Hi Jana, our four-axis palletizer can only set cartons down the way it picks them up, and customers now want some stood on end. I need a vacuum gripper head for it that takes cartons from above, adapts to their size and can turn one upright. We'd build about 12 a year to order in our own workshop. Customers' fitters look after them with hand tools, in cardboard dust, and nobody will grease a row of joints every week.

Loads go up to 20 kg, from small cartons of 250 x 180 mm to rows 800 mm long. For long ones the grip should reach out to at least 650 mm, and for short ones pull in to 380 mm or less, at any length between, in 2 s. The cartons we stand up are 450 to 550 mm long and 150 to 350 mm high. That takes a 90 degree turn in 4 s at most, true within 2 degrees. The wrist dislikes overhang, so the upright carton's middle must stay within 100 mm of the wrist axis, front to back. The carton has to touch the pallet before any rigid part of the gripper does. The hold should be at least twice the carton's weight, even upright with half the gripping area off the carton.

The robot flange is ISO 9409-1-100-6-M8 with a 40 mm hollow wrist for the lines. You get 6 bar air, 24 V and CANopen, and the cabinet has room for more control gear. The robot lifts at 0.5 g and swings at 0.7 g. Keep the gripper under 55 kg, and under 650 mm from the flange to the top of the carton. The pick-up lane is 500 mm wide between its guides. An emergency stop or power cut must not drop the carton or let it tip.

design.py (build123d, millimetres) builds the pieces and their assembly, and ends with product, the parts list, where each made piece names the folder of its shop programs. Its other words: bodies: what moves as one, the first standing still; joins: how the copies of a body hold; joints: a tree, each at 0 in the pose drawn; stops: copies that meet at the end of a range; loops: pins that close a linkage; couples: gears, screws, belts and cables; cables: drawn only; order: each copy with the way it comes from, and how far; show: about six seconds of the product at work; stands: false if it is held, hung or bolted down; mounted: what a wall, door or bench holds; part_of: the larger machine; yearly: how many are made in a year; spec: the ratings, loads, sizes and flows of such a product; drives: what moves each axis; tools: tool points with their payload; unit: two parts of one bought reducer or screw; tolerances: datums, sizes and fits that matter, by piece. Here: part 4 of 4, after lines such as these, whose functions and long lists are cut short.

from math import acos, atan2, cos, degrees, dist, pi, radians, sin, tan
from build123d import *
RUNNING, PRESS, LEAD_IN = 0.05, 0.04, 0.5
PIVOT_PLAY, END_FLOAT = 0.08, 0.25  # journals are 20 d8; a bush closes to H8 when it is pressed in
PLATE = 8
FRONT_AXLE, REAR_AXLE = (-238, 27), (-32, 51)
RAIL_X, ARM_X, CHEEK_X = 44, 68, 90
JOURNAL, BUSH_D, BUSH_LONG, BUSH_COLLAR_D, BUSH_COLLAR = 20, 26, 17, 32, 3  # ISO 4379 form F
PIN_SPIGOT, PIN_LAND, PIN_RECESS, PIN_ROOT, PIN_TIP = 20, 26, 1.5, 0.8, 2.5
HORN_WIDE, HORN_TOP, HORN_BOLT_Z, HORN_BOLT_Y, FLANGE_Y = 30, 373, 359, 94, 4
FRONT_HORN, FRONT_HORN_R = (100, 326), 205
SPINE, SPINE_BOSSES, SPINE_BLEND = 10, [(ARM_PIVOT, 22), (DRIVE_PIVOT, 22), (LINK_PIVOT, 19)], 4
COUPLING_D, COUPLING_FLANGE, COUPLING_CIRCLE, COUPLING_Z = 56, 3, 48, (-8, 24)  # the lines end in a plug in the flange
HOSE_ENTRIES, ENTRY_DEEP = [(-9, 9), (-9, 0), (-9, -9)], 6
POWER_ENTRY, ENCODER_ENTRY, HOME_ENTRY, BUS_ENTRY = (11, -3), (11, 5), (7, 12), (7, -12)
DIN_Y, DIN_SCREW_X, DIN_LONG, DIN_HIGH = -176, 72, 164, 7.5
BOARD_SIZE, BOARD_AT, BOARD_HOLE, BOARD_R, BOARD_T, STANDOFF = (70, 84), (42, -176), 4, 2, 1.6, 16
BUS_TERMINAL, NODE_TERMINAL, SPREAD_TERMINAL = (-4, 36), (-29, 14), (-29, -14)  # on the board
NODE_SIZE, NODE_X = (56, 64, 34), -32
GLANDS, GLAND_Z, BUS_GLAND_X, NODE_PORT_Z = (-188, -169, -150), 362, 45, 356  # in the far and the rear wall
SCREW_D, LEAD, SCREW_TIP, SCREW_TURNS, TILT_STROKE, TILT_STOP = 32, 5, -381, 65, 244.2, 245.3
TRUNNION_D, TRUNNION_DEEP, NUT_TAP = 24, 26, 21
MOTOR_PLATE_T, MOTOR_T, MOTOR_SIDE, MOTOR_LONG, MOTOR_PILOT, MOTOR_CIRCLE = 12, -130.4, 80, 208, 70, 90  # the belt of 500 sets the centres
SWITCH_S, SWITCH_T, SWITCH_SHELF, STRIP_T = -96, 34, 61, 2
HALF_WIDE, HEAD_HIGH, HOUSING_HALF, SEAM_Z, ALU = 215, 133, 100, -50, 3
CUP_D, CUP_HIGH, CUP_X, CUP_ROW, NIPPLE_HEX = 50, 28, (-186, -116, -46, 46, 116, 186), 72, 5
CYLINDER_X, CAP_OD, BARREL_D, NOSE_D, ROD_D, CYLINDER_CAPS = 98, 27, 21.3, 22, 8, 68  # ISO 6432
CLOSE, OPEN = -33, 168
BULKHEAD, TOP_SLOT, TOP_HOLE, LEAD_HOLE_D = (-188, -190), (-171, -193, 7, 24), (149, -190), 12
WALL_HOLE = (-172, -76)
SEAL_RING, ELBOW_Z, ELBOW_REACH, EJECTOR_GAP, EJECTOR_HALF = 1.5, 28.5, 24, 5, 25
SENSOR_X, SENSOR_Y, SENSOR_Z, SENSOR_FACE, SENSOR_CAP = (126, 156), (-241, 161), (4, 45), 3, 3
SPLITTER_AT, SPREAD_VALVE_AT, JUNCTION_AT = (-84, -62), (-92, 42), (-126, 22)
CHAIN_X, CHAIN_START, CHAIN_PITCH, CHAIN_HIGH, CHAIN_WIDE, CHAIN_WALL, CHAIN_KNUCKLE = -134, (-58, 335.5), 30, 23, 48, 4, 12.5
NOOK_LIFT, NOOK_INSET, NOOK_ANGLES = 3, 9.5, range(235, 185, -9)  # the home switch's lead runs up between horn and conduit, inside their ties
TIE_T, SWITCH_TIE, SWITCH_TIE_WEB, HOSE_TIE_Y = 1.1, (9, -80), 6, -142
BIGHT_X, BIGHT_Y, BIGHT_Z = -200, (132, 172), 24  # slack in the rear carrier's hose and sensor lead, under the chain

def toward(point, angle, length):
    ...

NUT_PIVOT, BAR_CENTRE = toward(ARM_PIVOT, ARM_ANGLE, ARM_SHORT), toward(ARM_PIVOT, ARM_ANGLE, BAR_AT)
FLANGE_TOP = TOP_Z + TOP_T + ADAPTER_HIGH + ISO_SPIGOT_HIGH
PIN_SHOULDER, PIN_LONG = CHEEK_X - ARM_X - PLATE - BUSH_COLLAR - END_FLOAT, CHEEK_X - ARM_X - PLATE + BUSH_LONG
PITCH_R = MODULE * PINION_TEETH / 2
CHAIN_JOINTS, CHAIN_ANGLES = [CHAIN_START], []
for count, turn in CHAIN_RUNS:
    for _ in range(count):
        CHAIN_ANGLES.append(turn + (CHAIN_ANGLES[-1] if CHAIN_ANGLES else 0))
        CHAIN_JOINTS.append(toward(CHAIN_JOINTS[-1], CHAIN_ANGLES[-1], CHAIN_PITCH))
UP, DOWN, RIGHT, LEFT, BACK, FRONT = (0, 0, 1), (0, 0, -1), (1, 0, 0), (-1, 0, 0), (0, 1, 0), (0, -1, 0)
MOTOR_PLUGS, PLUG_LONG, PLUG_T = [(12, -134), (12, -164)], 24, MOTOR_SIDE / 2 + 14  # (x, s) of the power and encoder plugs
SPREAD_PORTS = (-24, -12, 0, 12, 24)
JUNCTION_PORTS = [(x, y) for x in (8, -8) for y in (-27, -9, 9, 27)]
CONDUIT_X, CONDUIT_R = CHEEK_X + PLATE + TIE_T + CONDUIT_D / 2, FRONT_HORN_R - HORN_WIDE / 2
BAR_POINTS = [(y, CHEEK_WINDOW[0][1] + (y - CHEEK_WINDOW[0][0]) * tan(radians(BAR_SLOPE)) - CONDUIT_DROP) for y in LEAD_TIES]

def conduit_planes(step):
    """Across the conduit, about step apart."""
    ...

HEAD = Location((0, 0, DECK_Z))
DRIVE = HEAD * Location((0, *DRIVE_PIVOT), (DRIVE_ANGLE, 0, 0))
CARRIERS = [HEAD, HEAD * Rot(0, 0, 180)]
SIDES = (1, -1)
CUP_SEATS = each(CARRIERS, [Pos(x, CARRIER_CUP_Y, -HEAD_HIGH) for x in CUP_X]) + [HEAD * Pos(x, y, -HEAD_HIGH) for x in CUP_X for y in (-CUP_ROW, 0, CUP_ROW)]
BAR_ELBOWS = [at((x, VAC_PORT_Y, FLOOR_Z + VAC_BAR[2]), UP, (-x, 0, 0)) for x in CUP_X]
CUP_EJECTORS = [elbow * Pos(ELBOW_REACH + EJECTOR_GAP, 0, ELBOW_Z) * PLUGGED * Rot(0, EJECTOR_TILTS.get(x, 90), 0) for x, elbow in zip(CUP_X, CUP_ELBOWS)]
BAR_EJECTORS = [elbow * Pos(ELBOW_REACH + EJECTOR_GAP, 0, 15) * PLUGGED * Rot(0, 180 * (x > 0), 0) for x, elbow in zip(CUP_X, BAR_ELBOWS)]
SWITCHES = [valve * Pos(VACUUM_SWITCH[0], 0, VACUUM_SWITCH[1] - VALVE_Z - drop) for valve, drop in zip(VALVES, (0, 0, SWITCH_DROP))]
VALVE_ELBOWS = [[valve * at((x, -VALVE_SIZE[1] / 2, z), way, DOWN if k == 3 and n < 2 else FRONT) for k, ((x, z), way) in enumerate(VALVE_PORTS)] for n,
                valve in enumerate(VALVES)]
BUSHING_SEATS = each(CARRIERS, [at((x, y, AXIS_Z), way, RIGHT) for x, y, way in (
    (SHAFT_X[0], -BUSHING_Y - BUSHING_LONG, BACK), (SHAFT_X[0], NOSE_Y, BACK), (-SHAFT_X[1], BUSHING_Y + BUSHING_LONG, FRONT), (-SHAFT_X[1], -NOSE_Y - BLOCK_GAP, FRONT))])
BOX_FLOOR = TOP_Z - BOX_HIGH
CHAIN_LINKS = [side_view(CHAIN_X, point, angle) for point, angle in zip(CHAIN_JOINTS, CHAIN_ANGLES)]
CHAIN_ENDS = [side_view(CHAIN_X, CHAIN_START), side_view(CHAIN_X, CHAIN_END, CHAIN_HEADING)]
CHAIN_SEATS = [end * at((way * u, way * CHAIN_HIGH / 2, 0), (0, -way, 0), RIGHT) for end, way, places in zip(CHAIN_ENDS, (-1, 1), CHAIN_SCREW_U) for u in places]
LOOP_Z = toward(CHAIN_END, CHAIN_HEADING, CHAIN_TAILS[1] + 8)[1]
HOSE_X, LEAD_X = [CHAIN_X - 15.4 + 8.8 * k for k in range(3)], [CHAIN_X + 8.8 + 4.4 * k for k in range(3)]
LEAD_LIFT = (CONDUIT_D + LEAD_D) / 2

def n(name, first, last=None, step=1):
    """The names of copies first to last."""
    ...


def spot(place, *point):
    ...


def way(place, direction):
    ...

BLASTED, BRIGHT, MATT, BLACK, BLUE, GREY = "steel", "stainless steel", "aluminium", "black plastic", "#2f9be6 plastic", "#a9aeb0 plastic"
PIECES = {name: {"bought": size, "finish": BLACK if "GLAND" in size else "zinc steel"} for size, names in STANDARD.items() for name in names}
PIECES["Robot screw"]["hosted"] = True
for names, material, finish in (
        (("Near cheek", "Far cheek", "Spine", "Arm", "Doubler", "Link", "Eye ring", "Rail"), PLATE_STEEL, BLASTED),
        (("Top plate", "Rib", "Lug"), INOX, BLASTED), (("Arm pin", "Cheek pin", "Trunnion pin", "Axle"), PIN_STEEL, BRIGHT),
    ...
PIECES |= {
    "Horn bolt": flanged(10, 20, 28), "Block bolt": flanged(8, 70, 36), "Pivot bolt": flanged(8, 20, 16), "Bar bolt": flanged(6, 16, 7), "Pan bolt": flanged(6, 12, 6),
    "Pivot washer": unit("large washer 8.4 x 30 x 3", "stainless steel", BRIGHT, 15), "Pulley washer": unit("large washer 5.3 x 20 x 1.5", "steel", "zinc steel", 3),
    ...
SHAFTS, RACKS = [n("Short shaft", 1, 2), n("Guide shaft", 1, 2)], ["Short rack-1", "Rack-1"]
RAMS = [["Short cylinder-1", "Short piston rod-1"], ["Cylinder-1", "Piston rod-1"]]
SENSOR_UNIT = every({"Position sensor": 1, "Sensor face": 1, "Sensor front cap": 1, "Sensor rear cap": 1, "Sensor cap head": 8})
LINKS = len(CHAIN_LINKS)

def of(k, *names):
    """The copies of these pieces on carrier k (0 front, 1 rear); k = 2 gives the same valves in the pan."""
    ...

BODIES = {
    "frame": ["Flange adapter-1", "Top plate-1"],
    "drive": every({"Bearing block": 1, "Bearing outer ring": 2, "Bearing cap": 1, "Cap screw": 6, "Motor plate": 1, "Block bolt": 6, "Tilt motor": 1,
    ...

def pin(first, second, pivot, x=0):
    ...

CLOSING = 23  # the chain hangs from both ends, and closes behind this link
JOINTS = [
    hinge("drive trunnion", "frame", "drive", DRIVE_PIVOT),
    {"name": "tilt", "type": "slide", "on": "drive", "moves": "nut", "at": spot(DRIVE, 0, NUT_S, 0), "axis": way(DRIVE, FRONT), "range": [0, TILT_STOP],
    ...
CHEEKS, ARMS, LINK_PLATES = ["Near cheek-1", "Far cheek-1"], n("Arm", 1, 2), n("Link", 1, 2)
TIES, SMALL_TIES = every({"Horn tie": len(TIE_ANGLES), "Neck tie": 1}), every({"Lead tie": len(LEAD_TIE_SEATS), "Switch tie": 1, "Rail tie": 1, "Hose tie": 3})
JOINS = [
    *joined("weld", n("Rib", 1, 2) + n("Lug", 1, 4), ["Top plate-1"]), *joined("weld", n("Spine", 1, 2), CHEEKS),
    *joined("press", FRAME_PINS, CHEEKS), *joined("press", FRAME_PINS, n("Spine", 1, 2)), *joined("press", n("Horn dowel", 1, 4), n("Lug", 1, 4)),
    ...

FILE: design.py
def rounded(body, d, *corners, place=HEAD):
    """The points of a line of diameter d along these corners, each turned with a radius of 3.1 d."""
    points = [Vector(spot(place, *p)) for p in corners]
    legs = [(b - a).normalized() for a, b in zip(points, points[1:])]
    through = [(points[0], legs[0])]
    for point, before, after in zip(points[1:], legs, legs[1:]):
        reach = 3.1 * d * tan(radians(before.get_angle(after)) / 2)
        through += [(point - before * reach, before), (point + after * reach, after)]
    through.append((points[-1], legs[-1]))
    kept = [step for k, step in enumerate(through) if k in (0, len(through) - 1) or ((step[0] - through[k - 1][0]).dot(step[1]) > 2 and (step[0] - points[-1]).length > 2)]
    return [[body, list(point), list(heading)] for point, heading in kept]


def port(body, place, point, heading):
    return [[body, spot(place, *point), way(place, heading)]]


def in_chain(x):
    """From the chain's fixed end through every link to its moving end."""
    links = [step for k, link in enumerate(CHAIN_LINKS, 1) for step in port(f"chain {k}", link, (CHAIN_PITCH / 2, 0, x - CHAIN_X), RIGHT)]
    return links + port("head", CHAIN_ENDS[1], (20, 0, x - CHAIN_X), RIGHT)


def in_conduit(offset):
    return [["frame", spot(HEAD * Location(plane), offset, 0, 0), list(plane.z_dir)] for plane in CONDUIT_PLANES]


def line(d, finish, *parts):
    return {"d": d, "finish": finish, "through": [step for part in parts for step in part]}


def tube(body, *corners, d=6, place=HEAD):
    return line(d, BLUE, rounded(body, d, *corners, place=place))


def lead(body, *corners, finish="black rubber", place=HEAD):
    return line(4, finish, rounded(body, 4, *corners, place=place))


def out_of(body, elbow, level=15):
    return port(body, elbow, (ELBOW_REACH - 4, 0, level), RIGHT)


def into_ejector(body, ejector):
    return port(body, ejector, (1 - EJECTOR_HALF, -8, 0), RIGHT)


def from_flange(entry, z):
    """The corners of a line that leaves the coupling in the flange, down to z."""
    return [(entry[0], FLANGE_Y + entry[1], level) for level in (FLANGE_TOP - COUPLING_FLANGE + COUPLING_Z[0] + ENTRY_DEEP - 1, z)]

def to_motor(plug, x, s, lift):
    """Across the motor and back to its plug: the bow takes up the swing of the drive."""
    (plug_x, plug_s), t = MOTOR_PLUGS[plug], MOTOR_T + PLUG_T
    return rounded("drive", 7, (30, s, t + lift), (x, s, t + lift), (x, plug_s, t), (plug_x - PLUG_LONG, plug_s, t), place=DRIVE)


def junction(k):
    return JUNCTION_AT[0] + JUNCTION_PORTS[k][0], JUNCTION_AT[1] + JUNCTION_PORTS[k][1]


def bight(x, inset=0):
    """The corners of a line that leaves its lane at x for the far side and comes back. The rear carrier draws it straight as it opens."""
    far, front, rear = BIGHT_X + inset, BIGHT_Y[0] + inset, BIGHT_Y[1] - inset
    return [(x, front, BIGHT_Z), (far, front, BIGHT_Z), (far, rear, BIGHT_Z), (x, rear, BIGHT_Z)]


def carrier_lines(k):
    """Each valve of the block feeds a pair of ejectors; the vacuum switch watches the innermost cup, which every carton covers."""
    body, place, elbows = ("front carrier", "rear carrier")[k], CARRIERS[k], VALVE_ELBOWS[k]
    feed = lambda valve, cup, *corners: line(6, BLUE, out_of(body, elbows[valve]), rounded(body, 6, *corners, place=place)[1:-1] if corners else [],
                                             into_ejector(body, place * CUP_EJECTORS[cup]))
    return [feed(0, 3), feed(1, 2), feed(2, 4), feed(3, 1, (-67, -163.5, -100), (-67, -163.5, -124), (-67, -212, -124), (-94, -212, -111)),
            feed(4, 5, (40, -183, -43), (40, -213, -43), (149, -175, -53), (149, -175, -77)),
            feed(5, 0, (-40, -183, -43), (-40, -211, -43), (-96, -196, -73), (-149, -175, -47), (-149, -175, -77)),
            tube(body, (*BULKHEAD, -10), (*BULKHEAD, -56), (-166, -213, -67), (-67, -213, -66), (-67, -183, -65), place=place),
            line(4, BLUE, port(body, SWITCHES[k], (0, -15, 8), FRONT), rounded(body, 4, (96, -200, -64), (72, -200, -63), (50, -200, -63), place=place)[1:-1],
                 port(body, place * CUP_EJECTORS[3], (-17, -8, 7), DOWN)),
            lead(body, (26, -170, -66), (26, -190, -66), (96, -186, -52), (96, -167, -52), place=place)]


def carrier_lead(k):
    """In through a grommet, in the wall at the front and in the top at the rear, and on to the valve block."""
    (x, z), (u, y) = WALL_HOLE, TOP_HOLE
    inward = [(u, y - 50, 18), (u, y, 18), (u, y, -28), (u - 4, -216, -74)] if k else [(x + 4, -134, 10), (x, -134, z), (x, -216, z)]
    return rounded(("front carrier", "rear carrier")[k], 4, *inward, (0, -214, -74), (0, -170, -74), place=CARRIERS[k])


CONDUIT_PLANES = conduit_planes(14)
CHAIN_Z = CHAIN_START[1]
SPREAD = [(SPREAD_VALVE_AT[0], SPREAD_VALVE_AT[1] + y) for y in SPREAD_PORTS]
BOARD_Z = BOX_FLOOR + STANDOFF + BOARD_T + 4

# Supplies, all from the robot through the coupling in the flange. Its cabinet holds the servo driver and the stop circuit.
#   Motor: 3 x 230 V from the servo driver, 5 A, 7.2 A peak, earth, and 24 V 0.5 A for the brake: power cable 7 in the conduit. The stop circuit cuts motor and brake.
#   Encoder: 5 V 0.2 A and its data: cable 5 in the conduit. Home switch: 24 V 10 mA to the driver's input and a relay: grey lead along the conduit.
#     Each return to flat checks the encoder against the home switch, and so finds a jumped belt.
#   Bus cable 6 to the distribution board, 7 cores: 24 V 2 A, 0 V, CAN, a loop through the cabinet, and "carriers closed".
#     The board fuses one rail for the bus node, the sensors and the vacuum valves (0.75 A), and one for the spread valve (0.1 A).
#     The spread rail runs through that loop: a contact of the stop circuit and one of the home relay. The carriers move only while the head is flat, and not after a stop.
#     "Carriers closed" is the position sensor's switch output, wired to the driver's limit input: without it the screw can only run toward flat.
#   Bus node to junction box: three grey leads of 8 cores in the chain. Each has 24 V, 0 V, the three coils of one valve block and its vacuum switch;
#     the first also has the spread valve's two coils, the second the position signal and "carriers closed".
#   Junction box: one lead to each valve block (3 x 1 W, and its vacuum switch), to the spread valve (2 W) and to the position sensor (1 W).
#   Air, 6 bar: three hoses 8 in the chain to the distributor; from it one tube to each valve block and one to the spread valve.
#   Without power the vacuum valves stay open and the spread valve shut. Cardboard leaks, so the ejectors must run on: the robot's air station
#     still needs a non-return valve, a reservoir and a pressure switch, and the robot backup power, to set a carton down when air or power fails.
#   The lines to the carriers lie in loops that give the stroke. Spiral wrap, the other small ties and the leads' plugs are left out
CABLES = [
    line(7, "#d9581e rubber", rounded("frame", 7, *from_flange(POWER_ENTRY, 365), (54, 1, 365), (68, -8, 365))[:-1], in_conduit(2.7), to_motor(0, -48, -86, 0)),
    line(5, "#2d7d46 rubber", rounded("frame", 5, *from_flange(ENCODER_ENTRY, 358), (54, 9, 358), (68, -8, 358))[:-1], in_conduit(-3.7), to_motor(1, -57, -76, 8)),
    line(4, GREY, rounded("drive", 4, (-20, SWITCH_S, SWITCH_T + 59), (-36, SWITCH_S, SWITCH_T + 59), (-36, SWITCH_TIE[1], SWITCH_SHELF + 2.1),
                          (20, SWITCH_TIE[1], SWITCH_SHELF + 2.1), place=DRIVE),
         rounded("frame", 4, (96, 204, 256), (103, 258, 232), (103, 294, 192), (CONDUIT_X, 250, BAR_POINTS[1][1] + LEAD_LIFT), (CONDUIT_X, 180, BAR_POINTS[0][1] + LEAD_LIFT + 1),
                 (CONDUIT_X, 100, 146.5), (CONDUIT_X, 58, 151.5), (108, 22, 167),
                 *[(CHEEK_X + PLATE + NOOK_LIFT, *toward(FRONT_HORN, angle, CONDUIT_R - NOOK_INSET)) for angle in NOOK_ANGLES],
                 (CHEEK_X + PLATE + NOOK_LIFT, -55, 336), (70, 16, 358), *from_flange(HOME_ENTRY, 360)[::-1])),
    # the bus cable keeps beside the rib, 9 clear of the screw where that swings highest
    line(6, "#7a3fa0 rubber", rounded("frame", 6, *from_flange(BUS_ENTRY, 368), (26, -36, 368), (BUS_GLAND_X, -68, GLAND_Z), (BUS_GLAND_X, -124, GLAND_Z),
                                      (BOARD_AT[0] + BUS_TERMINAL[0], BOARD_AT[1] + BUS_TERMINAL[1] + 2, BOARD_Z))),
    *[lead("frame", (BOARD_AT[0] + x - 2, DIN_Y + y, BOARD_Z), (NODE_X + NODE_SIZE[0] / 2, DIN_Y + y, BOARD_Z), finish=GREY) for x,
      y in (NODE_TERMINAL, SPREAD_TERMINAL)],
    *[line(8, BLUE, rounded("frame", 8, *from_flange(entry, 364), (x + 2, entry[1] + 8, 362), (x, -70, 386), (x, -180, 386), (x, -180, CHAIN_Z),
                            (x, -100, CHAIN_Z)), in_chain(x),
           rounded("head", 8, (x, -126, LOOP_Z), (x, -172 + 3 * k, LOOP_Z), (x + 12 + 4 * k, -178 + 3 * k, 28), (SPLITTER_AT[0] + 14 * (k - 1), -124, 16),
                   (SPLITTER_AT[0] + 14 * (k - 1), SPLITTER_AT[1] - 10, 16)))
      for k, (x, entry) in enumerate(zip(HOSE_X, HOSE_ENTRIES))],
    *[line(4, GREY, rounded("frame", 4, (NODE_X - NODE_SIZE[0] / 2 + 2, y, NODE_PORT_Z), (-64, y, NODE_PORT_Z), (-78, y, GLAND_Z), (-126, y, GLAND_Z),
                            (x, -122 - 2 * k, CHAIN_Z + 3 * k), (x, -90, CHAIN_Z)),
           in_chain(x),
           rounded("head", 4, (x, -126, LOOP_Z), (x, -162 + 4 * k, LOOP_Z), (x + 12, -162 + 4 * k, 39 + 4 * k), (-106, -110, 39 + 4 * k), (-106, -44, 39 + 4 * k),
                   (*junction(k), 39 + 4 * k), (*junction(k), 26)))
      for k, (x, y) in enumerate(zip(LEAD_X, GLANDS))],
    lead("head", (*junction(3), 26), (*junction(3), 40), (SPREAD_VALVE_AT[0], SPREAD_VALVE_AT[1] + 42, 40), (SPREAD_VALVE_AT[0], SPREAD_VALVE_AT[1] + 42, 24)),
    line(4, "black rubber", rounded("head", 4, (*junction(4), 26), (*junction(4), 50), (-174, -5, 50), (-174, 84, 26), (-200, 84, 26), (-200, 20, 26)),
         port("front carrier", HEAD, (-192, -80, 30), FRONT), carrier_lead(0)),
    lead("head", (*junction(5), 26), (*junction(5), 42), (-163, 10, 42), (-163, -20, 8), (-163, -108, 5), (-64, -108, 5), (-64, -143, 30), (-41.5, -143, 43),
         (-41.5, -112, 48), (-24, -70, 26), (20, 28, 26), (65.5, 22, 26),
         (65.5, 10, 6), (65.5, 10, -66), (0, -40, -76), (0, -83, -74)),
    lead("head", (-26, -83, -66), (-26, -60, -66), (-96, -60, -70), (-96, -86, -72)),
    line(4, "black rubber", rounded("head", 4, (*junction(6), 26), (*junction(6), 39), (-126, 74, 39), (-118, 104, 12), (-106, 134, 12), (-106, 160, 12)),
         port("rear carrier", HEAD, (-124, 272, 16), LEFT), carrier_lead(1)),
    line(4, "black rubber", rounded("head", 4, (*junction(7), 26), (*junction(7), 39), (-110, 84, 30), (-89, 120, BIGHT_Z), *bight(-89, 6), (-89, 194, 20)),
         port("rear carrier", HEAD, (-30, 250, 12), RIGHT),
         rounded("rear carrier", 4, (100, 240, 28), (SENSOR_X[0] + 12, 232, SENSOR_Z[0] + 20), (SENSOR_X[0] + 12, SENSOR_Y[1] + SENSOR_CAP + 36, SENSOR_Z[0] + 20))),
    line(6, BLUE, rounded("head", 6, (-98, -62, 22), (-98, -62, 52), (-112, -36, 60), (-180, -34, 58), (-180, 70, 38), (-218, 70, 34), (-218, 10, 36)),
         rounded("front carrier", 6, (-216, -80, 44), (-216, -122, 44), (-240, -199, 22), (-207.7, -193.5, 22))),
    line(6, BLUE, rounded("head", 6, (-84, -50, 16), (-84, -30, 16), (-104, -2, 48), (-103, 96, 46), *bight(-99), (-99, 194, BIGHT_Z)),
         port("rear carrier", HEAD, (-40, 244, 20), RIGHT),
         rounded("rear carrier", 6, (110, 242, 19), (155, 238, 20), (176.5, 206.4, 22))),
    tube("head", (-98, -50, 16), (-98, -37, 16), (-96, -13, 54), (*SPREAD[0], 54), (*SPREAD[0], 28)),
    tube("head", (-70, -50, 16), (-66, -13, 19), (-66, -13, -64), (20, -20, -64), (67, -24, -65), (67, -69, -65)),
    tube("head", (*SPREAD[1], 28), (*SPREAD[1], 54), (-80, -6, 44), (-71, -5.5, 10), (-71, -5.5, -53.5), (-CYLINDER_X, 26, -53.5), (-CYLINDER_X, 66, -53.5)),
    tube("head", (*SPREAD[2], 28), (*SPREAD[2], 58), (-84, -12, 58), (-74, -12.5, 10), (-74, -12.5, -53.5), (-CYLINDER_X, -44, -53.5), (-CYLINDER_X, -210, -53.5)),
    tube("head", (*SPREAD[3], 28), (*SPREAD[3], 54), (-48, 22, 40), (70, 6, 30), (70, 6, -53.5), (CYLINDER_X, -26, -53.5), (CYLINDER_X, -66, -53.5)),
    tube("head", (*SPREAD[4], 28), (*SPREAD[4], 56), (-48, 32, 38), (70, 14, 28), (70, 14, -53.5), (CYLINDER_X, 46, -53.5), (CYLINDER_X, 145, -53.5)),
    *[line(6, BLUE, out_of("head", VALVE_ELBOWS[2][valve]), port("head", HEAD, (side * 96, -28, -70), (side, 0.3, -0.4)) if valve > 3 else [],
           into_ejector("head", HEAD * BAR_EJECTORS[bar]))
      for valve, bar, side in ((0, 3, 1), (1, 2, -1), (2, 1, -1), (3, 4, 1), (4, 0, -1), (5, 5, 1))],
    tube("head", (-96, -83, -84), (-96, -44, -84), (-9, 19, -60), (-9, 19, -84), d=4),
    *carrier_lines(0), *carrier_lines(1)]


def go(heading, length):
    return [length * v for v in heading]


def put(copies, *moves):
    """A step. Its moves lead from the copies' place outward."""
    return {"put": [copies] if isinstance(copies, str) else copies, **({"path": list(moves)} if moves else {})}


def group(name, *steps):
    return {"group": name, "steps": list(steps)}


def both_sides(name, first, last, length, *more):
    """Odd copies come from the near side, even ones from the far side; a negative length leads inward."""
    return [put(n(name, first + k, last, 2), go(out, length), *more) for k, out in enumerate((RIGHT, LEFT))]


def cup_steps(first, last):
    return [put([f"Nipple-{k}", f"Suction cup-{k}"], go(DOWN, 40)) for k in range(first, last + 1)]


def valve_steps(k, out, behind):
    """A valve block and its vacuum switch on their wall; out leads away from it, behind is the screws' side."""
    elbows = [put(copy, way(place, go(UP, 60))) for copy, place in zip(of(k, "Valve elbow"), VALVE_ELBOWS[k])]
    return [group(f"valves {k + 1}", put(of(k, "Valve block")), *elbows), put(f"@valves {k + 1}", out), put(of(k, "Valve screw"), go(behind, 40)),
            put(of(k, "Valve nut"), go(behind, -40), out), put(of(k, "Vacuum switch"), out), put(of(k, "Switch screw"), go(behind, 20))]


def carrier_group(k):
    place, first = CARRIERS[k], 6 * k + 1
    out, behind, sides = way(place, go(FRONT, 110)), way(place, BACK), [way(place, RIGHT), way(place, LEFT)]
    elbow = lambda j: [f"Elbow socket-{j}", f"Vacuum elbow-{j}"]
    steps = [put(of(k, "Carrier")), *[put(strut, go(side, 70)) for strut, side in zip(of(k, "Strut"), sides)], put(of(k, "Guard"), out), put(of(k, "Rod plate"), out),
             put(of(k, "Lead grommet"), go(UP if k else behind, 20)), put(SHAFTS[k], go(behind, 40)), put(of(k, "Shaft washer"), go(DOWN, 36), out),
             put(of(k, "Shaft screw, thread lock"), go(behind, -30), go(DOWN, 20), out), put(RACKS[k], go(behind, 20)), put(of(k, "Rack screw, thread lock"), out),
             put(of(k, "Bulkhead elbow"), go(UP, 30)), put(of(k, "Bulkhead nut"), go(DOWN, 24), out), *valve_steps(k, out, behind)]
    for j, side in ((first, sides[1]), (first + 5, sides[0])):
        steps += [put(f"Seal ring-{j}", go(side, 70)), put(elbow(j), go(side, 70)), *cup_steps(j, j), put(f"Ejector-{j}", go(side, -20), go(UP, 16), out)]
    for j in range(first + 1, first + 5):
        steps += [put(f"Seal ring-{j}", go(UP, 22), out), group(f"ejector {j}", put(elbow(j)), put(f"Ejector-{j}", out)),
                  put(f"@ejector {j}", go(UP, 6), go(behind, -32), go(UP, 12), out), *cup_steps(j, j)]
    if k:
        steps += [put(n("Foot washer", 1, 2), go(UP, 30)), put("Sensor bracket-1", go(UP, 30)), put(n("Foot screw", 1, 2), go(UP, 60)),
                  put(n("Foot nut", 1, 2), go(DOWN, 10), way(place, go(RIGHT, 30)), go(DOWN, 40), out)]
    return group(f"carrier {k + 1}", *steps)


def plate_group(name, k, plate, rings, bushes):
    """An arm or link with what is welded to its inner face, and its bushes: (number, from the outside?)."""
    out = (RIGHT, LEFT)[k]
    return group(name, put(plate), put(rings, go(out, -30)), *[put(f"Bush-{j + k}", go(out, 40 if outside else -40)) for j, outside in bushes])


AHEAD, ASTERN, ABOVE = way(DRIVE, FRONT), way(DRIVE, BACK), way(DRIVE, UP)
BEARINGS = [[f"Bearing inner ring-{k}", f"Bearing outer ring-{k}"] for k in (1, 2)]
ORDER = [
    # the head
    put("Housing-1"), *both_sides("Clinch nut", 1, 6, -10, go(DOWN, 40)),
    group("rack guide", put("Rack guide-1"), put("Pinion pin-1", go(DOWN, 40))), put("@rack guide", go(DOWN, 80)), put(n("Guide screw", 1, 2), go(UP, 100)),
    group("rails", put("Rail-2"), put(n("Axle", 1, 2), go(RIGHT, 50)), put("Rail-1", go(RIGHT, 50))),
    put("@rails", go(UP, 30)), put(n("Rail screw", 1, 8), go(DOWN, 80)),
    put(["Flag-1", "Chain post-1", "Air distributor-1", "Spread valve-1", "Junction box-1"], go(UP, 100)), put(n("Grommet", 1, 2), go(DOWN, 80)),
    put(n("Flag screw", 1, 2) + n("Post screw", 1, 2), go(UP, 100)), put(n("Flag nut", 1, 2) + n("Post nut", 1, 2) + n("Deck screw", 1, 6), go(DOWN, 80)),
    *[step for k, out in ((1, FRONT), (2, BACK)) for step in (
        group(f"bush block {k}", put(f"Bush block-{k}"), *[put(f"Ball bushing-{j}", way(BUSHING_SEATS[j - 1], go(DOWN, 100))) for j in range(4 * k - 3, 4 * k + 1)]),
        put(f"@bush block {k}", go(DOWN, 80)), put(n("Block screw", 4 * k - 3, 4 * k), go(out, 30)), put(n("Block dowel", 2 * k - 1, 2 * k), go(out, -30)))],
    *[step for k, out in ((1, FRONT), (2, BACK)) for step in (
        put(n("Buffer", 2 * k - 1, 2 * k), go(out, 30)), put(n("Buffer nut", 2 * k - 1, 2 * k), go(out, -12), go(DOWN, 60)),
        put(RAMS[k - 1], go(out, -360)), put(f"Nose nut-{k}", go(out, 180)), put(n("Cylinder elbow", 2 * k - 1, 2 * k), go(DOWN, 50)),
        put(f"Rod nut-{2 * k - 1}", go(out, 60)))],
    carrier_group(0), put("@carrier 1", go(FRONT, 560)), carrier_group(1), put("@carrier 2", go(BACK, 560)),
    put("Rod nut-2", go(FRONT, 80)), put("Rod nut-4", go(BACK, 80)),
    put("Rack stop-1", go(RIGHT, 20), go(DOWN, 140)), put("Rack stop screw-1", go(RIGHT, 20), go(DOWN, 140)),
    put("Pinion-1", go(DOWN, 150)), put("Guide cover-1", go(DOWN, 150)), put(n("Cover screw", 1, 2), go(DOWN, 150)),
    group("pan", put("Pan-1"),
          *[step for k in range(1, 7) for step in (
              group(f"bar {k}", put(f"Vacuum bar-{k}"), put(f"Bar plug, thread sealant-{2 * k - 1}", go(FRONT, 20)),
                    put(f"Bar plug, thread sealant-{2 * k}", go(BACK, 20)), put(f"Bar elbow-{k}", go(UP, 20)),
                    put(f"Ejector-{12 + k}", way(BAR_ELBOWS[k - 1], go(RIGHT, 30)))),
              put(f"@bar {k}", go(UP, 120)), *cup_steps(10 + 3 * k, 12 + 3 * k))],
          *valve_steps(2, go(UP, 90), FRONT)),
    put("@pan", go(DOWN, 150)), *both_sides("Pan bolt", 1, 6, 30),

    group("drive", put("Ball screw-1"), put("Bearing cap-1", go(ASTERN, 130)), *[put(rings, go(ASTERN, 120)) for rings in BEARINGS], put("Lock nut-1", go(ASTERN, 90)),
          group("block", put("Bearing block-1"), *both_sides("Bush", 11, 12, 30)), put("@block", go(ASTERN, 120)), put(n("Cap screw", 1, 6), go(AHEAD, 380)),
          group("motor plate", put("Motor plate-1"), put(n("Tension lug", 1, 2), go(AHEAD, 20)), put(n("Lug screw", 1, 4), go(ASTERN, 30))), put("@motor plate", go(ASTERN, 60)),
          put(n("Tension screw", 1, 2), go(ABOVE, 30)), put("Switch bracket-1", go(ABOVE, 60)), put(n("Block bolt", 1, 6), go(AHEAD, 440)),
          group("home switch", put(["Home switch-1", "Home switch plug-1"]), put("Switch nut-1", go(ABOVE, -50))), put("@home switch", go(ABOVE, 60)),
          put("Switch nut-2", go(ABOVE, -28), go(RIGHT, 100)),
          group("nut block", put("Nut block-1"), *both_sides("Trunnion pin", 1, 2, 30)), put("@nut block", go(AHEAD, 320)), put("Ball nut-1", go(AHEAD, 340)),
          put(n("Nut bolt", 1, 6), go(AHEAD, 320)), put(["Tilt motor-1", "Tilt motor shaft-1"], go(AHEAD, 50), go(ABOVE, -120)),
          put(n("Motor screw", 1, 4), go(AHEAD, 440)), put(n("Key", 1, 2), go(RIGHT, 100)), put(["Screw pulley-1", "Motor pulley-1"], go(ASTERN, 40)),
          {"put": ["Belt-1"], "in_place": "wound"}, put(n("Pulley washer", 1, 2), go(ASTERN, 20)), put(n("Pulley screw, thread lock", 1, 2), go(ASTERN, 30))),

    # arms and links close round the drive
    *[step for k, side in enumerate(("near", "far")) for step in (
        plate_group(f"{side} arm", k, ARMS[k], n("Doubler", k + 1), ((1, False), (3, True), (5, False))),
        plate_group(f"{side} link", k, LINK_PLATES[k], n("Eye ring", k + 1, 4, 2), ((7, False), (9, True))))],
    *both_sides("Spacer", 1, 4, 30, go(UP, 100)), put("@near arm", go(RIGHT, 27), go(UP, 320)),
    group("cross bar", put("Cross bar-1"), *[group(f"stop {k}", put(f"Stop screw-{k}"), put(f"Stop nut-{k}", go(DOWN, 50))) for k in (1, 2)],
          put(["@stop 1", "@stop 2"], go(UP, 50))),
    put("@cross bar", go(UP, 200)), put(n("Bar bolt", 1, 3, 2), go(RIGHT, 180)), put("@drive", go(LEFT, 26), go(UP, 320)),
    put("@far arm", go(LEFT, 27), go(UP, 420)), put(n("Bar bolt", 2, 4, 2), go(LEFT, 20), go(UP, 320)),
    put("@near link", go(RIGHT, 27), go(UP, 420)), put("@far link", go(LEFT, 26), go(UP, 420)),
    *both_sides("Pivot washer", 1, 4, 22, go(UP, 420)), *both_sides("Pivot bolt", 1, 4, 21, go(UP, 420)),

    # cheeks and top frame
    *[step for k, out in ((1, RIGHT), (2, LEFT)) for step in (
        group(f"cheek {k}", put(CHEEKS[k - 1]), put(f"Spine-{k}", go(out, -20)), put([f"Arm pin-{k}", *n("Cheek pin", k, 4, 2)], go(out, -30))), put(f"@cheek {k}", go(out, 200)))],
    put(n("Link clip", 1, 2), go(BACK, 60)),
    put("Belt guard-1", go(ASTERN, 80)), put(n("Guard screw", 1, 4), go(ASTERN, 80)),
    group("top frame", put("Top plate-1"), put(n("Rib", 1, 2), go(DOWN, 50)), put(n("Lug", 1, 4), go(DOWN, 50)), put("Flange adapter-1", go(UP, 20)),
          put(["Flange dowel-1", "Line coupling-1"], go(UP, 20)), put(n("Coupling screw", 1, 3), go(UP, 40)), put(n("Adapter screw", 1, 2), go(DOWN, 90))),
    put("@top frame", go(UP, 80)), *both_sides("Horn dowel", 1, 4, 160), *both_sides("Horn bolt", 1, 4, 160),
    group("box", put("Top box-1"), put(n("Standoff", 1, 4), go(DOWN, 30)), put("Top-hat rail-1", go(UP, 60)), put(n("Top-hat screw", 1, 2), go(DOWN, 20)),
          put(n("Top-hat nut", 1, 2), go(UP, 60)), put(n("Gland", 1, 3), go(LEFT, 20)), put("Gland-4", go(BACK, 20)),
          put(n("Gland nut", 1, 3), go(RIGHT, 10), go(UP, 50)), put("Gland nut-4", go(FRONT, 10), go(UP, 50)), put("Bus node-1", go(UP, 60)),
          put("Distribution board-1", go(UP, 50)), put(n("Board screw", 1, 4), go(UP, 50))),
    put("@box", go(DOWN, 60), go(FRONT, 240)), *both_sides("Box screw", 1, 4, 160),

    # sensor and lines
    group("sensor", put(SENSOR_UNIT), put("Slot nut-2", go(FRONT, 400)), put("Slot nut-1", go(FRONT, 300))), put("@sensor", go(UP, 45), go(RIGHT, 140)),
    put(n("Sensor washer", 1, 2), go(RIGHT, 100)), put(n("Sensor screw", 1, 2), go(RIGHT, 100)), put("Chain shelf-1", go(LEFT, 160)), put(n("Shelf screw", 1, 2), go(LEFT, 160)),
    put(["Chain fixed end-1", "Chain moving end-1"], go(LEFT, 120)),
    *[put(n(name, k, k + 1), way(CHAIN_SEATS[k - 1], move), go(LEFT, 120)) for k in (1, 3) for name, move in (("Chain screw", go(UP, 40)), ("Chain nut", go(DOWN, 16)))],
    *[{"put": [link], "in_place": "opened"} for link in n("Chain link", 1, LINKS)],
    {"put": ["Conduit-1"], "in_place": "threaded"}, {"put": TIES + SMALL_TIES, "in_place": "tied"},
    put("Box lid-1", go(UP, 30)), put(n("Lid screw", 1, 4), go(UP, 30)),

    # onto the robot: the lines pass between these screws, class 10.9, whose low heads clear the ball screw where it swings highest
    put(n("Robot screw", 1, 6), go(DOWN, 105), go(RIGHT, 240))]

product = {
    "name": "Tilting vacuum gripper for a palletizing robot",
    "yearly": 12,
    "part_of": "palletizing robot",
    "stands": False,
    "mounted": ["Flange adapter-1"],
    "pieces": PIECES,
    "bodies": BODIES,
    "joins": JOINS,
    "joints": JOINTS,
    "loops": [pin("arms", "nut", NUT_PIVOT), pin("near link", "head", REAR_AXLE, ARM_X), pin("far link", "head", REAR_AXLE, -ARM_X),
              pin(f"chain {CLOSING}", f"chain {CLOSING + 1}", CHAIN_JOINTS[CLOSING], CHAIN_X)],
    "couples": [
        {"follows": "screw", "drive": "tilt", "ratio": 360 / LEAD, "between": ["Ball screw-1", "Ball nut-1"], "unit": True},
        {"follows": "rotor", "drive": "screw", "between": ["Motor pulley-1", "Screw pulley-1"], "belt": "Belt-1"},
        {"follows": "pinion", "drive": "front spread", "ratio": degrees(1 / PITCH_R), "between": ["Pinion-1", RACKS[0]]},
        {"follows": "rear spread", "drive": "pinion", "ratio": radians(PITCH_R), "between": [RACKS[1], "Pinion-1"]}],
    "stops": [{"joint": "tilt", "at": 0, "between": ["Stop screw-1", "Rail-1"]}, {"joint": "tilt", "at": TILT_STOP, "between": ["Link-1", "Arm-1"]},
              {"joint": "front spread", "at": CLOSE, "between": ["Carrier-1", "Buffer-1"]},
              {"joint": "front spread", "at": OPEN, "between": ["Rack stop-1", "Housing-1"]}],
    # 3.2 N m x 72 / 18 on a lead of 5 at 87% gives 14 kN; the driver is set to 4.6 N m at most, and the brake holds 22.6 kN.
    # Flat with 20 kg it takes 11.7 kN with the pivots' friction, and 19.5 kN to hold while the robot lifts at 0.5 g and swings at 0.7 g.
    # A piston of 20 less its rod gives 158 N at 6 bar. The rear cylinder works beside the front one and isn't counted
    "drives": [{"joint": "tilt", "by": ["Tilt motor-1", "Tilt motor shaft-1"], "rated": 14000, "peak": 20000, "speed": 125, "brake": True},
               {"joint": "front spread", "by": RAMS[0], "rated": 158, "peak": 188, "speed": 200}],
    "tools": [{"on": "Suction cup-20", "at": spot(HEAD, CUP_X[2], 0, -HEAD_HIGH - NIPPLE_HEX - CUP_HIGH), "payload_kg": 20}],
    "cables": CABLES,
    "order": ORDER,
    "show": [{"move": {"front spread": 100}, "seconds": 0.8}, {"move": {"front spread": CLOSE}, "seconds": 1}, {"move": {"tilt": TILT_STROKE}, "seconds": 3},
             {"move": {"tilt": 0}, "seconds": 3}, {"move": {"front spread": 0}, "seconds": 0.3}],
    "tolerances": {**{name: {"features": [{"at": [d / 2, 0, z], "size": "js6", "ra": 0.4} for d, z in rounds]} for name, rounds in (
        *[(name, [(PIN_SPIGOT + PRESS, -3), (PIN_LAND + PRESS, SPINE / 2), (JOURNAL - PIVOT_PLAY, PIN_LONG - BUSH_LONG / 2)]) for name in ("Arm pin", "Cheek pin")],
        ("Trunnion pin", [(TRUNNION_D + PRESS, -TRUNNION_DEEP / 2), (JOURNAL - PIVOT_PLAY, BUSH_LONG / 2)]),
        ("Axle", [(d, side * z) for side in SIDES for d, z in ((JOURNAL + PRESS, RAIL_X + PLATE / 2), (JOURNAL - PIVOT_PLAY, ARM_X))]))},
        "together": [["Near cheek", "Lug"], ["Far cheek", "Lug"]]},
    # The flows are the vacuum side, from a cup to its ejector's silencer; their 0.6 bar is below the air round them
    "spec": {"grams": 41000, "volts": 24, "mates": [["Flange adapter-1", "PCD 100"]],
             "flows": [{"of": "air", "bar": 0.6, "in": spot(CUP_SEATS[k], 0, 0, -NIPPLE_HEX - 12), "out": spot(HEAD * ejector, EJECTOR_HALF - 4, -8, 0), "bore": 2}
                       for k, ejector in ((1, CUP_EJECTORS[1]), (12, BAR_EJECTORS[0]))]},
}
